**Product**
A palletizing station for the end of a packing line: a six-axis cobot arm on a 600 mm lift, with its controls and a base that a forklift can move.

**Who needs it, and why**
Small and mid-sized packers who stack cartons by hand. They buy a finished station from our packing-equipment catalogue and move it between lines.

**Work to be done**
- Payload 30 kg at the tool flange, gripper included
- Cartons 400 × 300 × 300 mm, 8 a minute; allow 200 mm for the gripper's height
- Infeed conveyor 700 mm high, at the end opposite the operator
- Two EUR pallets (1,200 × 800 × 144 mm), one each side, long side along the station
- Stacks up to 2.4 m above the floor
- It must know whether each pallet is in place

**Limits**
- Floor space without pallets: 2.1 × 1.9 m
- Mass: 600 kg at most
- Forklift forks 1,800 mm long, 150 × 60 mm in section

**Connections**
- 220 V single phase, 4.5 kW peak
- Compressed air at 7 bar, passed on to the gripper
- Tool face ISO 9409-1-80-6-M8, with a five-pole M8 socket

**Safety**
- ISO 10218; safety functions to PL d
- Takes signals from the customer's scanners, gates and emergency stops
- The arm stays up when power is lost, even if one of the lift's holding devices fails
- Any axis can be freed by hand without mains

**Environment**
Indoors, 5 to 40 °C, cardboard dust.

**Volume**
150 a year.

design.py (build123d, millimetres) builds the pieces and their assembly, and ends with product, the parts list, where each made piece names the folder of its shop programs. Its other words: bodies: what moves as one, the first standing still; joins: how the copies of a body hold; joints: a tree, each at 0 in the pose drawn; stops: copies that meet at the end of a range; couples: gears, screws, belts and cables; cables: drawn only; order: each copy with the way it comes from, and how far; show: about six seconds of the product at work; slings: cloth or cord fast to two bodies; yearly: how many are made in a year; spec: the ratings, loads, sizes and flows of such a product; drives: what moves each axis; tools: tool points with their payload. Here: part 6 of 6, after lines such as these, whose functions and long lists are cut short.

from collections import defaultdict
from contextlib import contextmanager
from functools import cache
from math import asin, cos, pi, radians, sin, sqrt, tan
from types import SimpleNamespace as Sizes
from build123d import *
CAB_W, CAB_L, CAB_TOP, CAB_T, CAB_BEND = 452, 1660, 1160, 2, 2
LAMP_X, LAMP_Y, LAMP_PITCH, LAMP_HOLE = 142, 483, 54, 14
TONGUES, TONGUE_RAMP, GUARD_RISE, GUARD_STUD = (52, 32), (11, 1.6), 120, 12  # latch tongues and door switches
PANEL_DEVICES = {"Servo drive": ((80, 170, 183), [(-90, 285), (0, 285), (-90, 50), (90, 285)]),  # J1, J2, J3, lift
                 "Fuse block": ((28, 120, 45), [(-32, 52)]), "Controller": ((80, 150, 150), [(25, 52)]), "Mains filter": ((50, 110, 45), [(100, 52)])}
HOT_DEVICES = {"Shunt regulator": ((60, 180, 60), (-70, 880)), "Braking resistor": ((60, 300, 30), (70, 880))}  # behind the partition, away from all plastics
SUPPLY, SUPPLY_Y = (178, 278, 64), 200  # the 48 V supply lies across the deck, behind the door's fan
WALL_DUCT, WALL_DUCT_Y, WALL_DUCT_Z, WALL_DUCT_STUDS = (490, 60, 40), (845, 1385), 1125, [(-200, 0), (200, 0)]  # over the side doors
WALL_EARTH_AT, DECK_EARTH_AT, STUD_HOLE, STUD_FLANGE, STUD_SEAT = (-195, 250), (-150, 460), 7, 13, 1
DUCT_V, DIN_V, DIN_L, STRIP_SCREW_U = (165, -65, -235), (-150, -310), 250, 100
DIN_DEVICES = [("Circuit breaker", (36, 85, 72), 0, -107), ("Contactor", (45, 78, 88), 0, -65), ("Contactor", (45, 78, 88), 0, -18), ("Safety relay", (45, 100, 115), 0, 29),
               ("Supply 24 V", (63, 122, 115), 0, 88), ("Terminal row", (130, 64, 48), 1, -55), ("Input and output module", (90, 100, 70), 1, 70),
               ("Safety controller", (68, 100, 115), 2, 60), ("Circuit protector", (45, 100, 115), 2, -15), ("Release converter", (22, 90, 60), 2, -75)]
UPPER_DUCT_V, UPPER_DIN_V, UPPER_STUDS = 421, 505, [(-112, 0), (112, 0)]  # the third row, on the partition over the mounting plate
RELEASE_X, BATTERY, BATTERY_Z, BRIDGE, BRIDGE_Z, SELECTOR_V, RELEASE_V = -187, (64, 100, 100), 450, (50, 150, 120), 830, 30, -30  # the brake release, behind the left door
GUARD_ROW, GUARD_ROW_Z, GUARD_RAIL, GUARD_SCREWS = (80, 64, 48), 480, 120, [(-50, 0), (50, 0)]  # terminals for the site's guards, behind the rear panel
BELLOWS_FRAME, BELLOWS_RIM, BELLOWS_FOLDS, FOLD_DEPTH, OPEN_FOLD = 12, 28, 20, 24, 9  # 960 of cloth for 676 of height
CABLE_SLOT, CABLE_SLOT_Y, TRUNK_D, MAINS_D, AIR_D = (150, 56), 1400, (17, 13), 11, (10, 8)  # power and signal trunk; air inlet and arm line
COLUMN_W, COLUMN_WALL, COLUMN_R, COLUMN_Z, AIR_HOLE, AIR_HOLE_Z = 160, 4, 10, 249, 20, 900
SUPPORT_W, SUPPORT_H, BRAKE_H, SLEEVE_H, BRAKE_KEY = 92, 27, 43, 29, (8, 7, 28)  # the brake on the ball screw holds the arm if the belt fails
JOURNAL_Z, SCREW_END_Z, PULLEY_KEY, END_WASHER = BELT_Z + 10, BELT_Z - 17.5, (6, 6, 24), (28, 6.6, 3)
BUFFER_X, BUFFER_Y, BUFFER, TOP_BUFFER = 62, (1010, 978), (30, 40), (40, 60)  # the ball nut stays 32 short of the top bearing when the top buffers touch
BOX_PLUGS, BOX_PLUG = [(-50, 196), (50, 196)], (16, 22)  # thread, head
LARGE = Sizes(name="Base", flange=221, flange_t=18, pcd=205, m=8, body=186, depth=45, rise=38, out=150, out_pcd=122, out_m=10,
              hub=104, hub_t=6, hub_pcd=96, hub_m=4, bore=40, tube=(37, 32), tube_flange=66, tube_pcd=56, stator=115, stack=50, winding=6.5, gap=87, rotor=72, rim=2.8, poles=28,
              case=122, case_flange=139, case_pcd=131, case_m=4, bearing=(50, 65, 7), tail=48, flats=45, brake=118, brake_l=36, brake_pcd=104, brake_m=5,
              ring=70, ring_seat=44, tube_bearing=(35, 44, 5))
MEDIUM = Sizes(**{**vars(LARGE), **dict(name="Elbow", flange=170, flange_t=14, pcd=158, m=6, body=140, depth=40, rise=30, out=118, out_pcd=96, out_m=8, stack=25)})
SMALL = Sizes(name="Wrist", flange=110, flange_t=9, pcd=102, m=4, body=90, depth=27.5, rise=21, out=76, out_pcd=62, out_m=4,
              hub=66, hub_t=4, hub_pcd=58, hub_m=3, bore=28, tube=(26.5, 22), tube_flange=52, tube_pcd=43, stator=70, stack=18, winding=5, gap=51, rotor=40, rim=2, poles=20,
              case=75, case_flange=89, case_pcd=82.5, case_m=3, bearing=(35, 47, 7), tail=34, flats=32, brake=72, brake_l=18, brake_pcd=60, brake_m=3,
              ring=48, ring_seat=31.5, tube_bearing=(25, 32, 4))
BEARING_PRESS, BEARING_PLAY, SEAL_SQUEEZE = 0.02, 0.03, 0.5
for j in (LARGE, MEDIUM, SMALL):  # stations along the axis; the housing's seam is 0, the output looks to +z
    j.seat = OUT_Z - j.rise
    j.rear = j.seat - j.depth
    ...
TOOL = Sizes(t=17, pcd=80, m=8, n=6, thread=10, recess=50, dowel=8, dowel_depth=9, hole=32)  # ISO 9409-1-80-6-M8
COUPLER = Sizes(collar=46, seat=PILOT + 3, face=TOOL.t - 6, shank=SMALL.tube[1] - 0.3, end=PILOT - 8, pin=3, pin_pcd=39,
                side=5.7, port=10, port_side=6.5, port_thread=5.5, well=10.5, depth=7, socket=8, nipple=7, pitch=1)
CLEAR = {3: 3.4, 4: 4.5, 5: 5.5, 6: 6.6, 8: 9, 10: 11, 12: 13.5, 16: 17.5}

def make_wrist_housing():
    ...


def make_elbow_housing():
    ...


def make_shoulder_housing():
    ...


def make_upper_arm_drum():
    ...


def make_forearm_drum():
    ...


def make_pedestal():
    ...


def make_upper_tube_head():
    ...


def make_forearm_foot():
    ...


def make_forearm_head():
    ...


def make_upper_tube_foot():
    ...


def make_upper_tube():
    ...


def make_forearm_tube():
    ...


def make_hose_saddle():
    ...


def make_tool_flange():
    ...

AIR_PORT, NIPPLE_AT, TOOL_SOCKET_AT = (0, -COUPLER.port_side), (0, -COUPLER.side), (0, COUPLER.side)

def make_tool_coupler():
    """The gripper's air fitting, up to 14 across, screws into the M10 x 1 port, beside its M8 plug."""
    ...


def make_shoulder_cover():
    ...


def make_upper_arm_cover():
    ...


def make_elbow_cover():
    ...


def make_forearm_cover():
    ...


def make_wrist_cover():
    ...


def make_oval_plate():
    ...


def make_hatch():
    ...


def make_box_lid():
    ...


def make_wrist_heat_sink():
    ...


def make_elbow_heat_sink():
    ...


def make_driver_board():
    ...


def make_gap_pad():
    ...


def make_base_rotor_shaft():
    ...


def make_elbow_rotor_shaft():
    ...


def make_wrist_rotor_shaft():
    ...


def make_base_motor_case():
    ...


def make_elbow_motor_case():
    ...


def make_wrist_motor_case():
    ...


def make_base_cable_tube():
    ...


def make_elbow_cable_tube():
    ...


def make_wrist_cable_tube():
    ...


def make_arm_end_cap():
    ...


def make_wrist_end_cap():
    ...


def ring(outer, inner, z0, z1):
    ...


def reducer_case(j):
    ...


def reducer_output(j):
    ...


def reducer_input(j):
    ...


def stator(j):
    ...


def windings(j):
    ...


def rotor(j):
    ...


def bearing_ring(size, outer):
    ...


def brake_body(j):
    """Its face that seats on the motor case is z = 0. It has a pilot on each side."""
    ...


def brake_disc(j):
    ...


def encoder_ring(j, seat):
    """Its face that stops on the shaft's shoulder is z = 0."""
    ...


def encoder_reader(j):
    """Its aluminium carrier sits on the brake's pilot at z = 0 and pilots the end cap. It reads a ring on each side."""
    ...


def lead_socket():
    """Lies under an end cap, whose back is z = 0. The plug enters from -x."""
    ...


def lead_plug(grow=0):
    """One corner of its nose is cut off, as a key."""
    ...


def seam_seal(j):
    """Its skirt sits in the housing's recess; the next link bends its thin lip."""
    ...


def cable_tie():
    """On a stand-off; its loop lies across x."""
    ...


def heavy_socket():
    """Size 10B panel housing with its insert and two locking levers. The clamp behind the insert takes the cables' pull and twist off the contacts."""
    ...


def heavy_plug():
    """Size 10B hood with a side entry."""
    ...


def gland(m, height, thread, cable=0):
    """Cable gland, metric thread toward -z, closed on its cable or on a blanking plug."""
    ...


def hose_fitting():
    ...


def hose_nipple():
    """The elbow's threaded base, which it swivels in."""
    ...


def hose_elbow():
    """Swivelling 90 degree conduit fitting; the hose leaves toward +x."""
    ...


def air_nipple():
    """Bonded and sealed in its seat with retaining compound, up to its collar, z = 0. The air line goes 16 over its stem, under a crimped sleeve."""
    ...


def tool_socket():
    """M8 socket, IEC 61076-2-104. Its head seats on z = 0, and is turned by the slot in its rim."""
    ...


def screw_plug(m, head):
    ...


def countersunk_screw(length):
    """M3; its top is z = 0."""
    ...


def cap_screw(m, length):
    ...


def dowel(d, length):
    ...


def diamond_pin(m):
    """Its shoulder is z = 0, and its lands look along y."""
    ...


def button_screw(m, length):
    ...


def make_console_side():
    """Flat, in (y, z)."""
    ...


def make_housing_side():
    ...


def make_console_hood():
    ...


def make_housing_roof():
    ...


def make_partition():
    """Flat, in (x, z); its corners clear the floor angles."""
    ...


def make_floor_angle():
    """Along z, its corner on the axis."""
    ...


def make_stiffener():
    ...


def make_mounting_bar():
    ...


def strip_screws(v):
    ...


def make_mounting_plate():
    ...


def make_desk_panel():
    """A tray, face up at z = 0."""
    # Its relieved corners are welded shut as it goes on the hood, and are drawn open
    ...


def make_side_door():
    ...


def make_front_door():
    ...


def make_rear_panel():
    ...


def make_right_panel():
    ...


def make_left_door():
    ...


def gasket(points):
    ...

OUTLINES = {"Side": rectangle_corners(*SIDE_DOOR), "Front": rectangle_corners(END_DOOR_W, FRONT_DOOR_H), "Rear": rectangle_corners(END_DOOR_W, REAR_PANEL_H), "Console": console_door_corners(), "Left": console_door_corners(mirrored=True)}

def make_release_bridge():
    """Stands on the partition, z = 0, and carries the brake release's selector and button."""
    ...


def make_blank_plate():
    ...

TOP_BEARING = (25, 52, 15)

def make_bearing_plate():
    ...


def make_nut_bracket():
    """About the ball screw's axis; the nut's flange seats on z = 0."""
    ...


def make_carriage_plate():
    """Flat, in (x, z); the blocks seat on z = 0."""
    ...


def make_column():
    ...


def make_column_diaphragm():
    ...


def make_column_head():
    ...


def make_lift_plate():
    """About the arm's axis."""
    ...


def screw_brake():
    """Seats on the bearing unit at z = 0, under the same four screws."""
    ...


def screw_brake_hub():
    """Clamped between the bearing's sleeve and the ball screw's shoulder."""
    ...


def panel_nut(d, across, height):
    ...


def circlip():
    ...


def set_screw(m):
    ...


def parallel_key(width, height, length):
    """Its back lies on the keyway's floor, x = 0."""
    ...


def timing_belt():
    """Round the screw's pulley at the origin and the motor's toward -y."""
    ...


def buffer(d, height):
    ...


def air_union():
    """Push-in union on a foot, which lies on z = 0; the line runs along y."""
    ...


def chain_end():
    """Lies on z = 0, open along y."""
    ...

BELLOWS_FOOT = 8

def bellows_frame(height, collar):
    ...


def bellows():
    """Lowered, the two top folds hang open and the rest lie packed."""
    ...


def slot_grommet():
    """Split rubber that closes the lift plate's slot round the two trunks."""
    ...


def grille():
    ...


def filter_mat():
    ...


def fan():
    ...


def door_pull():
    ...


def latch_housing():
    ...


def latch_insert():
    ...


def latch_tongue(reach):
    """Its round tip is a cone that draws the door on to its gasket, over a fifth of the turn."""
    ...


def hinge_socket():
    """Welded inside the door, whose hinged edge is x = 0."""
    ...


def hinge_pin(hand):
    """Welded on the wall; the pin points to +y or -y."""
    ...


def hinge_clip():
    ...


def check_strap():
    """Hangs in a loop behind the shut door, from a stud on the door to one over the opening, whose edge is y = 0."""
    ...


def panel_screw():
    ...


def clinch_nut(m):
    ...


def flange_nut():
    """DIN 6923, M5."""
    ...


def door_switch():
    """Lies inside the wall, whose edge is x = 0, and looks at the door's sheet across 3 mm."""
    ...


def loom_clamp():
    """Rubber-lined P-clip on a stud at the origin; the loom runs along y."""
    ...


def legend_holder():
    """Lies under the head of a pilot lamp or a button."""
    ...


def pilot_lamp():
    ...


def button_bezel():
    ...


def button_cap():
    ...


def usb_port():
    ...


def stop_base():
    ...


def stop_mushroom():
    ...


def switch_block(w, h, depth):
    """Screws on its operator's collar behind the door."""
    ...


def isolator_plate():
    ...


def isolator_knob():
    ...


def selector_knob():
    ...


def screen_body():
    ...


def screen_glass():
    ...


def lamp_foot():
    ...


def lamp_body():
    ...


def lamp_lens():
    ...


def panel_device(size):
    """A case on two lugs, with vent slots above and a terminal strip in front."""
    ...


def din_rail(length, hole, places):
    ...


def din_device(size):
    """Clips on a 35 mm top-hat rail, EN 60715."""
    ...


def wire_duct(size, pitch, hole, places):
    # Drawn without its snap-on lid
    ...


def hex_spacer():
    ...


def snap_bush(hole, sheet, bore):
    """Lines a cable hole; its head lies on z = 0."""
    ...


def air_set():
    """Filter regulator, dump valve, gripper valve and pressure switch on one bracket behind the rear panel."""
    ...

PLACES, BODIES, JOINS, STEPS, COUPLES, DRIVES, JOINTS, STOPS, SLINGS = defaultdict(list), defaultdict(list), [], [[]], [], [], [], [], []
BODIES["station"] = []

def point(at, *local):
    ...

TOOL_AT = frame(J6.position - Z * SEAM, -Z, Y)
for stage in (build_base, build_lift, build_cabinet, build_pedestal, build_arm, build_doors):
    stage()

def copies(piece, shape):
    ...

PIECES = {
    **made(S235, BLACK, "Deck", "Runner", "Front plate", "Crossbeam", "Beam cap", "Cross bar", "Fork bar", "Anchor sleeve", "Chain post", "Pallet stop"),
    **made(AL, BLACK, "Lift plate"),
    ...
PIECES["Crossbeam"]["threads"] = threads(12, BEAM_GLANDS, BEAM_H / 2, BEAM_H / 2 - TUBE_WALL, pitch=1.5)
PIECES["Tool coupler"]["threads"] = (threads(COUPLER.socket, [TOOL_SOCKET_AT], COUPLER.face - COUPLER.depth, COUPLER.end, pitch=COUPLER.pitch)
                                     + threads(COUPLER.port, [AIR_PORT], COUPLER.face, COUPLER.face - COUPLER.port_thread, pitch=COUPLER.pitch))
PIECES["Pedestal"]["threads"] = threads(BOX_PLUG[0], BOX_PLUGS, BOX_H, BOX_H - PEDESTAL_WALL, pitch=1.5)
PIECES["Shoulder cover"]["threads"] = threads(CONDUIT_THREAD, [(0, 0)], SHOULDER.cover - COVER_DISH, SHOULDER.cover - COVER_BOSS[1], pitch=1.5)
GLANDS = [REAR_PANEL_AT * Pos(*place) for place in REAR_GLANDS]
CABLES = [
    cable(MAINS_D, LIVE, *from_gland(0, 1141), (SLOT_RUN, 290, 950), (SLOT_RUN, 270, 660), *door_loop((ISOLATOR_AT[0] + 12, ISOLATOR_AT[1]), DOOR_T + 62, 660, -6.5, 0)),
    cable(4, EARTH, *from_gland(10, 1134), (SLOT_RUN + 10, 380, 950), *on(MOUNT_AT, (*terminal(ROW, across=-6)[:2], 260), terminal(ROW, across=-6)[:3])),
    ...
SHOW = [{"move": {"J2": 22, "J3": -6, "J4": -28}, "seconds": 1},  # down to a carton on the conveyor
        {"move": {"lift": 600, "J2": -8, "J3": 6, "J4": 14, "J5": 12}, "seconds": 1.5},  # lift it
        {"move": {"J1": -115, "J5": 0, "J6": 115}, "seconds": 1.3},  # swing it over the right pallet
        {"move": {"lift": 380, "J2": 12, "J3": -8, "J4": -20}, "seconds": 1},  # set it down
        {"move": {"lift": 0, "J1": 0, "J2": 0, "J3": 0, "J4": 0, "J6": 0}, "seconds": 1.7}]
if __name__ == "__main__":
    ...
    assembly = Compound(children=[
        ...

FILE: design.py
        *copies("Timing belt", timing_belt()),  # Timing belt
        *copies("Buffer", buffer(*BUFFER)),  # Buffer
        *copies("Top buffer", buffer(*TOP_BUFFER)),  # Top buffer
        *copies("Screw brake", screw_brake()),  # Screw brake
        *copies("Screw brake hub", screw_brake_hub()),  # Screw brake hub
        *copies("Brake key", parallel_key(*BRAKE_KEY)),  # Brake key
        *copies("End washer", ring(*END_WASHER[:2], 0, END_WASHER[2])),  # End washer
        *copies("Washer M10", ring(20, 10.5, 0, 2)),  # Washer M10
        *copies("Air union", air_union()),  # Air union
        *copies("Nut bracket", make_nut_bracket()),  # Nut bracket
        *copies("Bearing plate", make_bearing_plate()),  # Bearing plate
        *copies("Top bearing outer", bearing_ring(TOP_BEARING, True)),  # Top bearing outer
        *copies("Top bearing inner", bearing_ring(TOP_BEARING, False)),  # Top bearing inner
        *copies("Circlip", circlip()),  # Circlip
        *copies("Column", make_column()),  # Column
        *copies("Column diaphragm", make_column_diaphragm()),  # Column diaphragm
        *copies("Carriage plate", make_carriage_plate()),  # Carriage plate
        *copies("Column head", make_column_head()),  # Column head
        *copies("Column bush", snap_bush(AIR_HOLE, COLUMN_WALL, 16)),  # Column bush
        *copies("Drag chain end", chain_end()),  # Drag chain end
        *copies("Console hood", make_console_hood()),  # Console hood
        *copies("Clinch nut M4", clinch_nut(4)),  # Clinch nut M4
        *copies("Partition", make_partition()),  # Partition
        *copies("Mounting bar", make_mounting_bar()),  # Mounting bar
        *copies("Console side", make_console_side()),  # Console side
        *copies("Clinch nut M6", clinch_nut(6)),  # Clinch nut M6
        *copies("Floor angle", make_floor_angle()),  # Floor angle
        *copies("Housing side", make_housing_side()),  # Housing side
        *copies("Stiffener", make_stiffener()),  # Stiffener
        *copies("Housing roof", make_housing_roof()),  # Housing roof
        *copies("Desk panel", make_desk_panel()),  # Desk panel
        *copies("Hinge pin left", hinge_pin(-1)),  # Hinge pin left
        *copies("Hinge pin right", hinge_pin(1)),  # Hinge pin right
        *copies("Loom clamp", loom_clamp()),  # Loom clamp
        *copies("Flange nut", flange_nut()),  # Flange nut
        *copies("Wall duct", wire_duct(WALL_DUCT, 40, STUD_HOLE, WALL_DUCT_STUDS)),  # Wall duct
        *copies("Mounting plate", make_mounting_plate()),  # Mounting plate
        *copies("Servo drive", panel_device(PANEL_DEVICES["Servo drive"][0])),  # Servo drive
        *copies("Fuse block", panel_device(PANEL_DEVICES["Fuse block"][0])),  # Fuse block
        *copies("Shunt regulator", panel_device(HOT_DEVICES["Shunt regulator"][0])),  # Shunt regulator
        *copies("Braking resistor", panel_device(HOT_DEVICES["Braking resistor"][0])),  # Braking resistor
        *copies("Controller", panel_device(PANEL_DEVICES["Controller"][0])),  # Controller
        *copies("Mains filter", panel_device(PANEL_DEVICES["Mains filter"][0])),  # Mains filter
        *copies("Wire duct", wire_duct((DIN_L, 30, 50), 20, CLEAR[5], strip_screws(0))),  # Wire duct
        *copies("DIN rail", din_rail(DIN_L, CLEAR[5], strip_screws(0))),  # DIN rail
        *copies("Upper DIN rail", din_rail(DIN_L, STUD_HOLE, UPPER_STUDS)),  # Upper DIN rail
        *copies("Short DIN rail", din_rail(GUARD_RAIL, CLEAR[5], GUARD_SCREWS)),  # Short DIN rail
        *copies("Upper duct", wire_duct((DIN_L, 30, 50), 20, STUD_HOLE, UPPER_STUDS)),  # Upper duct
        *copies("Circuit breaker", din_device(DIN_DEVICES[0][1])),  # Circuit breaker
        *copies("Contactor", din_device(DIN_DEVICES[1][1])),  # Contactor
        *copies("Safety relay", din_device(DIN_DEVICES[3][1])),  # Safety relay
        *copies("Supply 24 V", din_device(DIN_DEVICES[4][1])),  # Supply 24 V
        *copies("Terminal row", din_device(DIN_DEVICES[5][1])),  # Terminal row
        *copies("Input and output module", din_device(DIN_DEVICES[6][1])),  # Input and output module
        *copies("Safety controller", din_device(DIN_DEVICES[7][1])),  # Safety controller
        *copies("Circuit protector", din_device(DIN_DEVICES[8][1])),  # Circuit protector
        *copies("Release converter", din_device(DIN_DEVICES[9][1])),  # Release converter
        *copies("Guard terminals", din_device(GUARD_ROW)),  # Guard terminals
        *copies("Release bridge", make_release_bridge()),  # Release bridge
        *copies("Release battery", panel_device(BATTERY)),  # Release battery
        *copies("Release knob", selector_knob()),  # Release knob
        *copies("Release selector", switch_block(44, 44, 62)),  # Release selector
        *copies("Release button", button_bezel()),  # Release button
        *copies("Hex spacer", hex_spacer()),  # Hex spacer
        *copies("Supply 48 V", panel_device(SUPPLY)),  # Supply 48 V
        *copies("Door switch", door_switch()),  # Door switch
        *copies("Touchscreen", screen_body()),  # Touchscreen
        *copies("Touchscreen glass", screen_glass()),  # Touchscreen glass
        *copies("Button", button_bezel()),  # Button
        *copies("Button cap green", button_cap()),  # Button cap green
        *copies("Panel nut", panel_nut(22, 27, 5)),  # Panel nut
        *copies("Button cap amber", button_cap()),  # Button cap amber
        *copies("Button cap blue", button_cap()),  # Button cap blue
        *copies("Lamp bush", snap_bush(LAMP_HOLE, CAB_T, 10)),  # Lamp bush
        *copies("Signal lamp foot", lamp_foot()),  # Signal lamp foot
        *copies("Signal lamp pole", ring(17, 10, 83, 97)),  # Signal lamp pole
        *copies("Signal lamp body", lamp_body()),  # Signal lamp body
        *copies("Signal lamp lens", lamp_lens()),  # Signal lamp lens
        *copies("Bellows", bellows()),  # Bellows
        *copies("Bellows foot", bellows_frame(BELLOWS_FOOT, False)),  # Bellows foot
        *copies("Bellows collar", bellows_frame(BELLOWS_FRAME, True)),  # Bellows collar
        *copies("Lift plate", make_lift_plate()),  # Lift plate
        *copies("Slot grommet", slot_grommet()),  # Slot grommet
        *copies("Pedestal", make_pedestal()),  # Pedestal
        *copies("Base reducer", reducer_case(LARGE)),  # Base reducer
        *copies("Base reducer output", reducer_output(LARGE)),  # Base reducer output
        *copies("Base reducer input", reducer_input(LARGE)),  # Base reducer input
        *copies("Base rotor shaft", make_base_rotor_shaft()),  # Base rotor shaft
        *copies("Base rotor", rotor(LARGE)),  # Base rotor
        *copies("Arm bearing inner", bearing_ring(LARGE.bearing, False)),  # Arm bearing inner
        *copies("Arm bearing outer", bearing_ring(LARGE.bearing, True)),  # Arm bearing outer
        *copies("Base motor case", make_base_motor_case()),  # Base motor case
        *copies("Base stator", stator(LARGE)),  # Base stator
        *copies("Base windings", windings(LARGE)),  # Base windings
        *copies("Arm brake", brake_body(LARGE)),  # Arm brake
        *copies("Arm brake disc", brake_disc(LARGE)),  # Arm brake disc
        *copies("Arm motor encoder ring", encoder_ring(LARGE, LARGE.ring_seat)),  # Arm motor encoder ring
        *copies("Arm encoder reader", encoder_reader(LARGE)),  # Arm encoder reader
        *copies("Base cable tube", make_base_cable_tube()),  # Base cable tube
        *copies("Arm output encoder ring", encoder_ring(LARGE, LARGE.tube_bearing[0] - BEARING_PLAY)),  # Arm output encoder ring
        *copies("Arm end cap", make_arm_end_cap()),  # Arm end cap
        *copies("Arm tube bearing outer", bearing_ring(LARGE.tube_bearing, True)),  # Arm tube bearing outer
        *copies("Arm tube bearing inner", bearing_ring(LARGE.tube_bearing, False)),  # Arm tube bearing inner
        *copies("Ring set screw", set_screw(3)),  # Ring set screw
        *copies("Lead socket", lead_socket()),  # Lead socket
        *copies("Lead plug", lead_plug()),  # Lead plug
        *copies("Base seam seal", seam_seal(LARGE)),  # Base seam seal
        *copies("Oval plate", make_oval_plate()),  # Oval plate
        *copies("Hatch", make_hatch()),  # Hatch
        *copies("Screw plug", screw_plug(10, 14)),  # Screw plug
        *copies("Box plug", screw_plug(*BOX_PLUG)),  # Box plug
        *copies("Box lid", make_box_lid()),  # Box lid
        *copies("Heavy socket", heavy_socket()),  # Heavy socket
        *copies("Cable tie", cable_tie()),  # Cable tie
        *copies("Heavy plug", heavy_plug()),  # Heavy plug
        *copies("Signal gland", gland(25, 30, 8, TRUNK_D[1])),  # Signal gland
        *copies("Power gland", gland(25, 30, 8, TRUNK_D[0])),  # Power gland
        *copies("Shoulder housing", make_shoulder_housing()),  # Shoulder housing
        *copies("Shoulder cover", make_shoulder_cover()),  # Shoulder cover
        *copies("Hose nipple", hose_nipple()),  # Hose nipple
        *copies("Hose elbow", hose_elbow()),  # Hose elbow
        *copies("Upper arm drum", make_upper_arm_drum()),  # Upper arm drum
        *copies("Upper arm cover", make_upper_arm_cover()),  # Upper arm cover
        *copies("Upper tube", make_upper_tube()),  # Upper tube
        *copies("Upper tube foot", make_upper_tube_foot()),  # Upper tube foot
        *copies("Upper tube head", make_upper_tube_head()),  # Upper tube head
        *copies("Hose saddle", make_hose_saddle()),  # Hose saddle
        *copies("Hose fitting", hose_fitting()),  # Hose fitting
        *copies("Elbow housing", make_elbow_housing()),  # Elbow housing
        *copies("Elbow reducer", reducer_case(MEDIUM)),  # Elbow reducer
        *copies("Elbow reducer output", reducer_output(MEDIUM)),  # Elbow reducer output
        *copies("Elbow reducer input", reducer_input(MEDIUM)),  # Elbow reducer input
        *copies("Elbow rotor shaft", make_elbow_rotor_shaft()),  # Elbow rotor shaft
        *copies("Elbow rotor", rotor(MEDIUM)),  # Elbow rotor
        *copies("Elbow motor case", make_elbow_motor_case()),  # Elbow motor case
        *copies("Elbow stator", stator(MEDIUM)),  # Elbow stator
        *copies("Elbow windings", windings(MEDIUM)),  # Elbow windings
        *copies("Elbow cable tube", make_elbow_cable_tube()),  # Elbow cable tube
        *copies("Elbow seam seal", seam_seal(MEDIUM)),  # Elbow seam seal
        *copies("Elbow heat sink", make_elbow_heat_sink()),  # Elbow heat sink
        *copies("Gap pad", make_gap_pad()),  # Gap pad
        *copies("Driver board", make_driver_board()),  # Driver board
        *copies("Elbow cover", make_elbow_cover()),  # Elbow cover
        *copies("Forearm drum", make_forearm_drum()),  # Forearm drum
        *copies("Forearm tube", make_forearm_tube()),  # Forearm tube
        *copies("Forearm foot", make_forearm_foot()),  # Forearm foot
        *copies("Forearm head", make_forearm_head()),  # Forearm head
        *copies("Forearm cover", make_forearm_cover()),  # Forearm cover
        *copies("Wrist housing", make_wrist_housing()),  # Wrist housing
        *copies("Wrist reducer", reducer_case(SMALL)),  # Wrist reducer
        *copies("Wrist reducer output", reducer_output(SMALL)),  # Wrist reducer output
        *copies("Wrist reducer input", reducer_input(SMALL)),  # Wrist reducer input
        *copies("Wrist rotor shaft", make_wrist_rotor_shaft()),  # Wrist rotor shaft
        *copies("Wrist rotor", rotor(SMALL)),  # Wrist rotor
        *copies("Wrist bearing inner", bearing_ring(SMALL.bearing, False)),  # Wrist bearing inner
        *copies("Wrist bearing outer", bearing_ring(SMALL.bearing, True)),  # Wrist bearing outer
        *copies("Wrist motor case", make_wrist_motor_case()),  # Wrist motor case
        *copies("Wrist stator", stator(SMALL)),  # Wrist stator
        *copies("Wrist windings", windings(SMALL)),  # Wrist windings
        *copies("Wrist brake", brake_body(SMALL)),  # Wrist brake
        *copies("Wrist brake disc", brake_disc(SMALL)),  # Wrist brake disc
        *copies("Wrist motor encoder ring", encoder_ring(SMALL, SMALL.ring_seat)),  # Wrist motor encoder ring
        *copies("Wrist encoder reader", encoder_reader(SMALL)),  # Wrist encoder reader
        *copies("Wrist cable tube", make_wrist_cable_tube()),  # Wrist cable tube
        *copies("Wrist output encoder ring", encoder_ring(SMALL, SMALL.tube_bearing[0] - BEARING_PLAY)),  # Wrist output encoder ring
        *copies("Wrist end cap", make_wrist_end_cap()),  # Wrist end cap
        *copies("Wrist tube bearing outer", bearing_ring(SMALL.tube_bearing, True)),  # Wrist tube bearing outer
        *copies("Wrist tube bearing inner", bearing_ring(SMALL.tube_bearing, False)),  # Wrist tube bearing inner
        *copies("Wrist seam seal", seam_seal(SMALL)),  # Wrist seam seal
        *copies("Wrist heat sink", make_wrist_heat_sink()),  # Wrist heat sink
        *copies("Wrist cover", make_wrist_cover()),  # Wrist cover
        *copies("Tool flange", make_tool_flange()),  # Tool flange
        *copies("Tool coupler", make_tool_coupler()),  # Tool coupler
        *copies("Air nipple", air_nipple()),  # Air nipple
        *copies("Tool socket", tool_socket()),  # Tool socket
        *copies("Front door", make_front_door()),  # Front door
        *copies("Hinge socket", hinge_socket()),  # Hinge socket
        *copies("Front gasket", gasket(OUTLINES["Front"])),  # Front gasket
        *copies("Grille", grille()),  # Grille
        *copies("Filter mat", filter_mat()),  # Filter mat
        *copies("Fan", fan()),  # Fan
        *copies("Door pull", door_pull()),  # Door pull
        *copies("Latch", latch_housing()),  # Latch
        *copies("Latch insert", latch_insert()),  # Latch insert
        *copies("Latch tongue", latch_tongue(TONGUES[0])),  # Latch tongue
        *copies("Hinge clip", hinge_clip()),  # Hinge clip
        *copies("Check strap", check_strap()),  # Check strap
        *copies("Legend holder", legend_holder()),  # Legend holder
        *copies("USB port", usb_port()),  # USB port
        *copies("Pilot lamp white", pilot_lamp()),  # Pilot lamp white
        *copies("Pilot lamp green", pilot_lamp()),  # Pilot lamp green
        *copies("Pilot lamp red", pilot_lamp()),  # Pilot lamp red
        *copies("Emergency stop", stop_base()),  # Emergency stop
        *copies("Emergency stop head", stop_mushroom()),  # Emergency stop head
        *copies("Stop contacts", switch_block(32, 44, 45)),  # Stop contacts
        *copies("Isolator plate", isolator_plate()),  # Isolator plate
        *copies("Isolator knob", isolator_knob()),  # Isolator knob
        *copies("Isolator switch", switch_block(52, 64, 62)),  # Isolator switch
        *copies("Blank plate", make_blank_plate()),  # Blank plate
        *copies("Nut M4", panel_nut(4, 7, 3.2)),  # Nut M4
        *copies("Left door", make_left_door()),  # Left door
        *copies("Left gasket", gasket(OUTLINES["Left"])),  # Left gasket
        *copies("Short latch tongue", latch_tongue(TONGUES[1])),  # Short latch tongue
        *copies("Console gasket", gasket(OUTLINES["Console"])),  # Console gasket
        *copies("Side door", make_side_door()),  # Side door
        *copies("Side gasket", gasket(OUTLINES["Side"])),  # Side gasket
        *copies("Right panel", make_right_panel()),  # Right panel
        *copies("Panel screw", panel_screw()),  # Panel screw
        *copies("Rear panel", make_rear_panel()),  # Rear panel
        *copies("Rear gasket", gasket(OUTLINES["Rear"])),  # Rear gasket
        *copies("Mains gland", gland(20, 28, 10, MAINS_D)),  # Mains gland
        *copies("Gland nut", panel_nut(20, 26, 5)),  # Gland nut
        *copies("Spare gland", gland(20, 28, 10)),  # Spare gland
        *copies("Air gland", gland(20, 28, 10, AIR_D[0])),  # Air gland
        *copies("Air set", air_set()),  # Air set
        *copies("Beam gland", gland(12, 22, 8)),  # Beam gland
        *copies("Black button screw M5x20", button_screw(5, 20)),  # Black button screw M5x20
        *copies("Button screw M4x6", button_screw(4, 6)),  # Button screw M4x6
        *copies("Button screw M4x8", button_screw(4, 8)),  # Button screw M4x8
        *copies("Button screw M4x10", button_screw(4, 10)),  # Button screw M4x10
        *copies("Button screw M4x25", button_screw(4, 25)),  # Button screw M4x25
        *copies("Button screw M5x8", button_screw(5, 8)),  # Button screw M5x8
        *copies("Button screw M5x10", button_screw(5, 10)),  # Button screw M5x10
        *copies("Countersunk screw M3x10", countersunk_screw(10)),  # Countersunk screw M3x10
        *copies("Dowel 3x8", dowel(3, 8)),  # Dowel 3x8
        *copies("Dowel 4x12", dowel(4, 12)),  # Dowel 4x12
        *copies("Dowel 6x24", dowel(6, 24)),  # Dowel 6x24
        *copies("Dowel 6x40", dowel(6, 40)),  # Dowel 6x40
        *copies("Dowel 10x40", dowel(10, 40)),  # Dowel 10x40
        *copies("Diamond pin 4", diamond_pin(4)),  # Diamond pin 4
        *copies("Diamond pin 6", diamond_pin(6)),  # Diamond pin 6
        *copies("Diamond pin 8", diamond_pin(8)),  # Diamond pin 8
        *copies("Screw M3x6", cap_screw(3, 6)),  # Screw M3x6
        *copies("Screw M3x8", cap_screw(3, 8)),  # Screw M3x8
        *copies("Screw M3x10", cap_screw(3, 10)),  # Screw M3x10
        *copies("Screw M3x12", cap_screw(3, 12)),  # Screw M3x12
        *copies("Screw M3x16", cap_screw(3, 16)),  # Screw M3x16
        *copies("Screw M3x25", cap_screw(3, 25)),  # Screw M3x25
        *copies("Screw M3x35", cap_screw(3, 35)),  # Screw M3x35
        *copies("Screw M4x10", cap_screw(4, 10)),  # Screw M4x10
        *copies("Screw M4x12", cap_screw(4, 12)),  # Screw M4x12
        *copies("Screw M4x14", cap_screw(4, 14)),  # Screw M4x14
        *copies("Screw M4x16", cap_screw(4, 16)),  # Screw M4x16
        *copies("Screw M4x20", cap_screw(4, 20)),  # Screw M4x20
        *copies("Screw M5x10", cap_screw(5, 10)),  # Screw M5x10
        *copies("Screw M5x40", cap_screw(5, 40)),  # Screw M5x40
        *copies("Screw M6x10", cap_screw(6, 10)),  # Screw M6x10
        *copies("Screw M6x16", cap_screw(6, 16)),  # Screw M6x16
        *copies("Screw M6x25", cap_screw(6, 25)),  # Screw M6x25
        *copies("Screw M6x30", cap_screw(6, 30)),  # Screw M6x30
        *copies("Screw M8x20", cap_screw(8, 20)),  # Screw M8x20
        *copies("Screw M8x25", cap_screw(8, 25)),  # Screw M8x25
        *copies("Screw M8x30", cap_screw(8, 30)),  # Screw M8x30
        *copies("Screw M8x45", cap_screw(8, 45)),  # Screw M8x45
        *copies("Screw M8x50", cap_screw(8, 50)),  # Screw M8x50
        *copies("Screw M8x80", cap_screw(8, 80)),  # Screw M8x80
        *copies("Screw M10x35", cap_screw(10, 35)),  # Screw M10x35
        *copies("Screw M10x90", cap_screw(10, 90)),  # Screw M10x90
        *copies("Screw M12x35", cap_screw(12, 35)),  # Screw M12x35
        *copies("Screw M16x50", cap_screw(16, 50)),  # Screw M16x50
    ])

product = {
    "name": "Cobot palletizer on a lifting cabinet",
    "yearly": 150,
    "pieces": PIECES,
    "bodies": dict(BODIES),
    "joins": JOINS,
    "joints": JOINTS,
    "couples": COUPLES,
    "drives": DRIVES,
    "stops": STOPS,
    "slings": SLINGS,
    "tools": [{"on": "Tool flange-1", "at": point(TOOL_AT, 0, 0, TOOL.t), "payload_kg": 30}],
    "cables": CABLES,
    "order": STEPS[0],
    "show": SHOW,
    "spec": {"grams": 505000,
             "volts": 220, "watts": 4500, "mates": [["Tool flange-1", "PCD 80"]],
             "flows": [{"of": "air", "bar": 7, "in": point(GLANDS[-1], 0, 0, 20), "out": point(TOOL_AT, *AIR_PORT, COUPLER.face - 1), "bore": AIR_D[1] - 2}]},
}
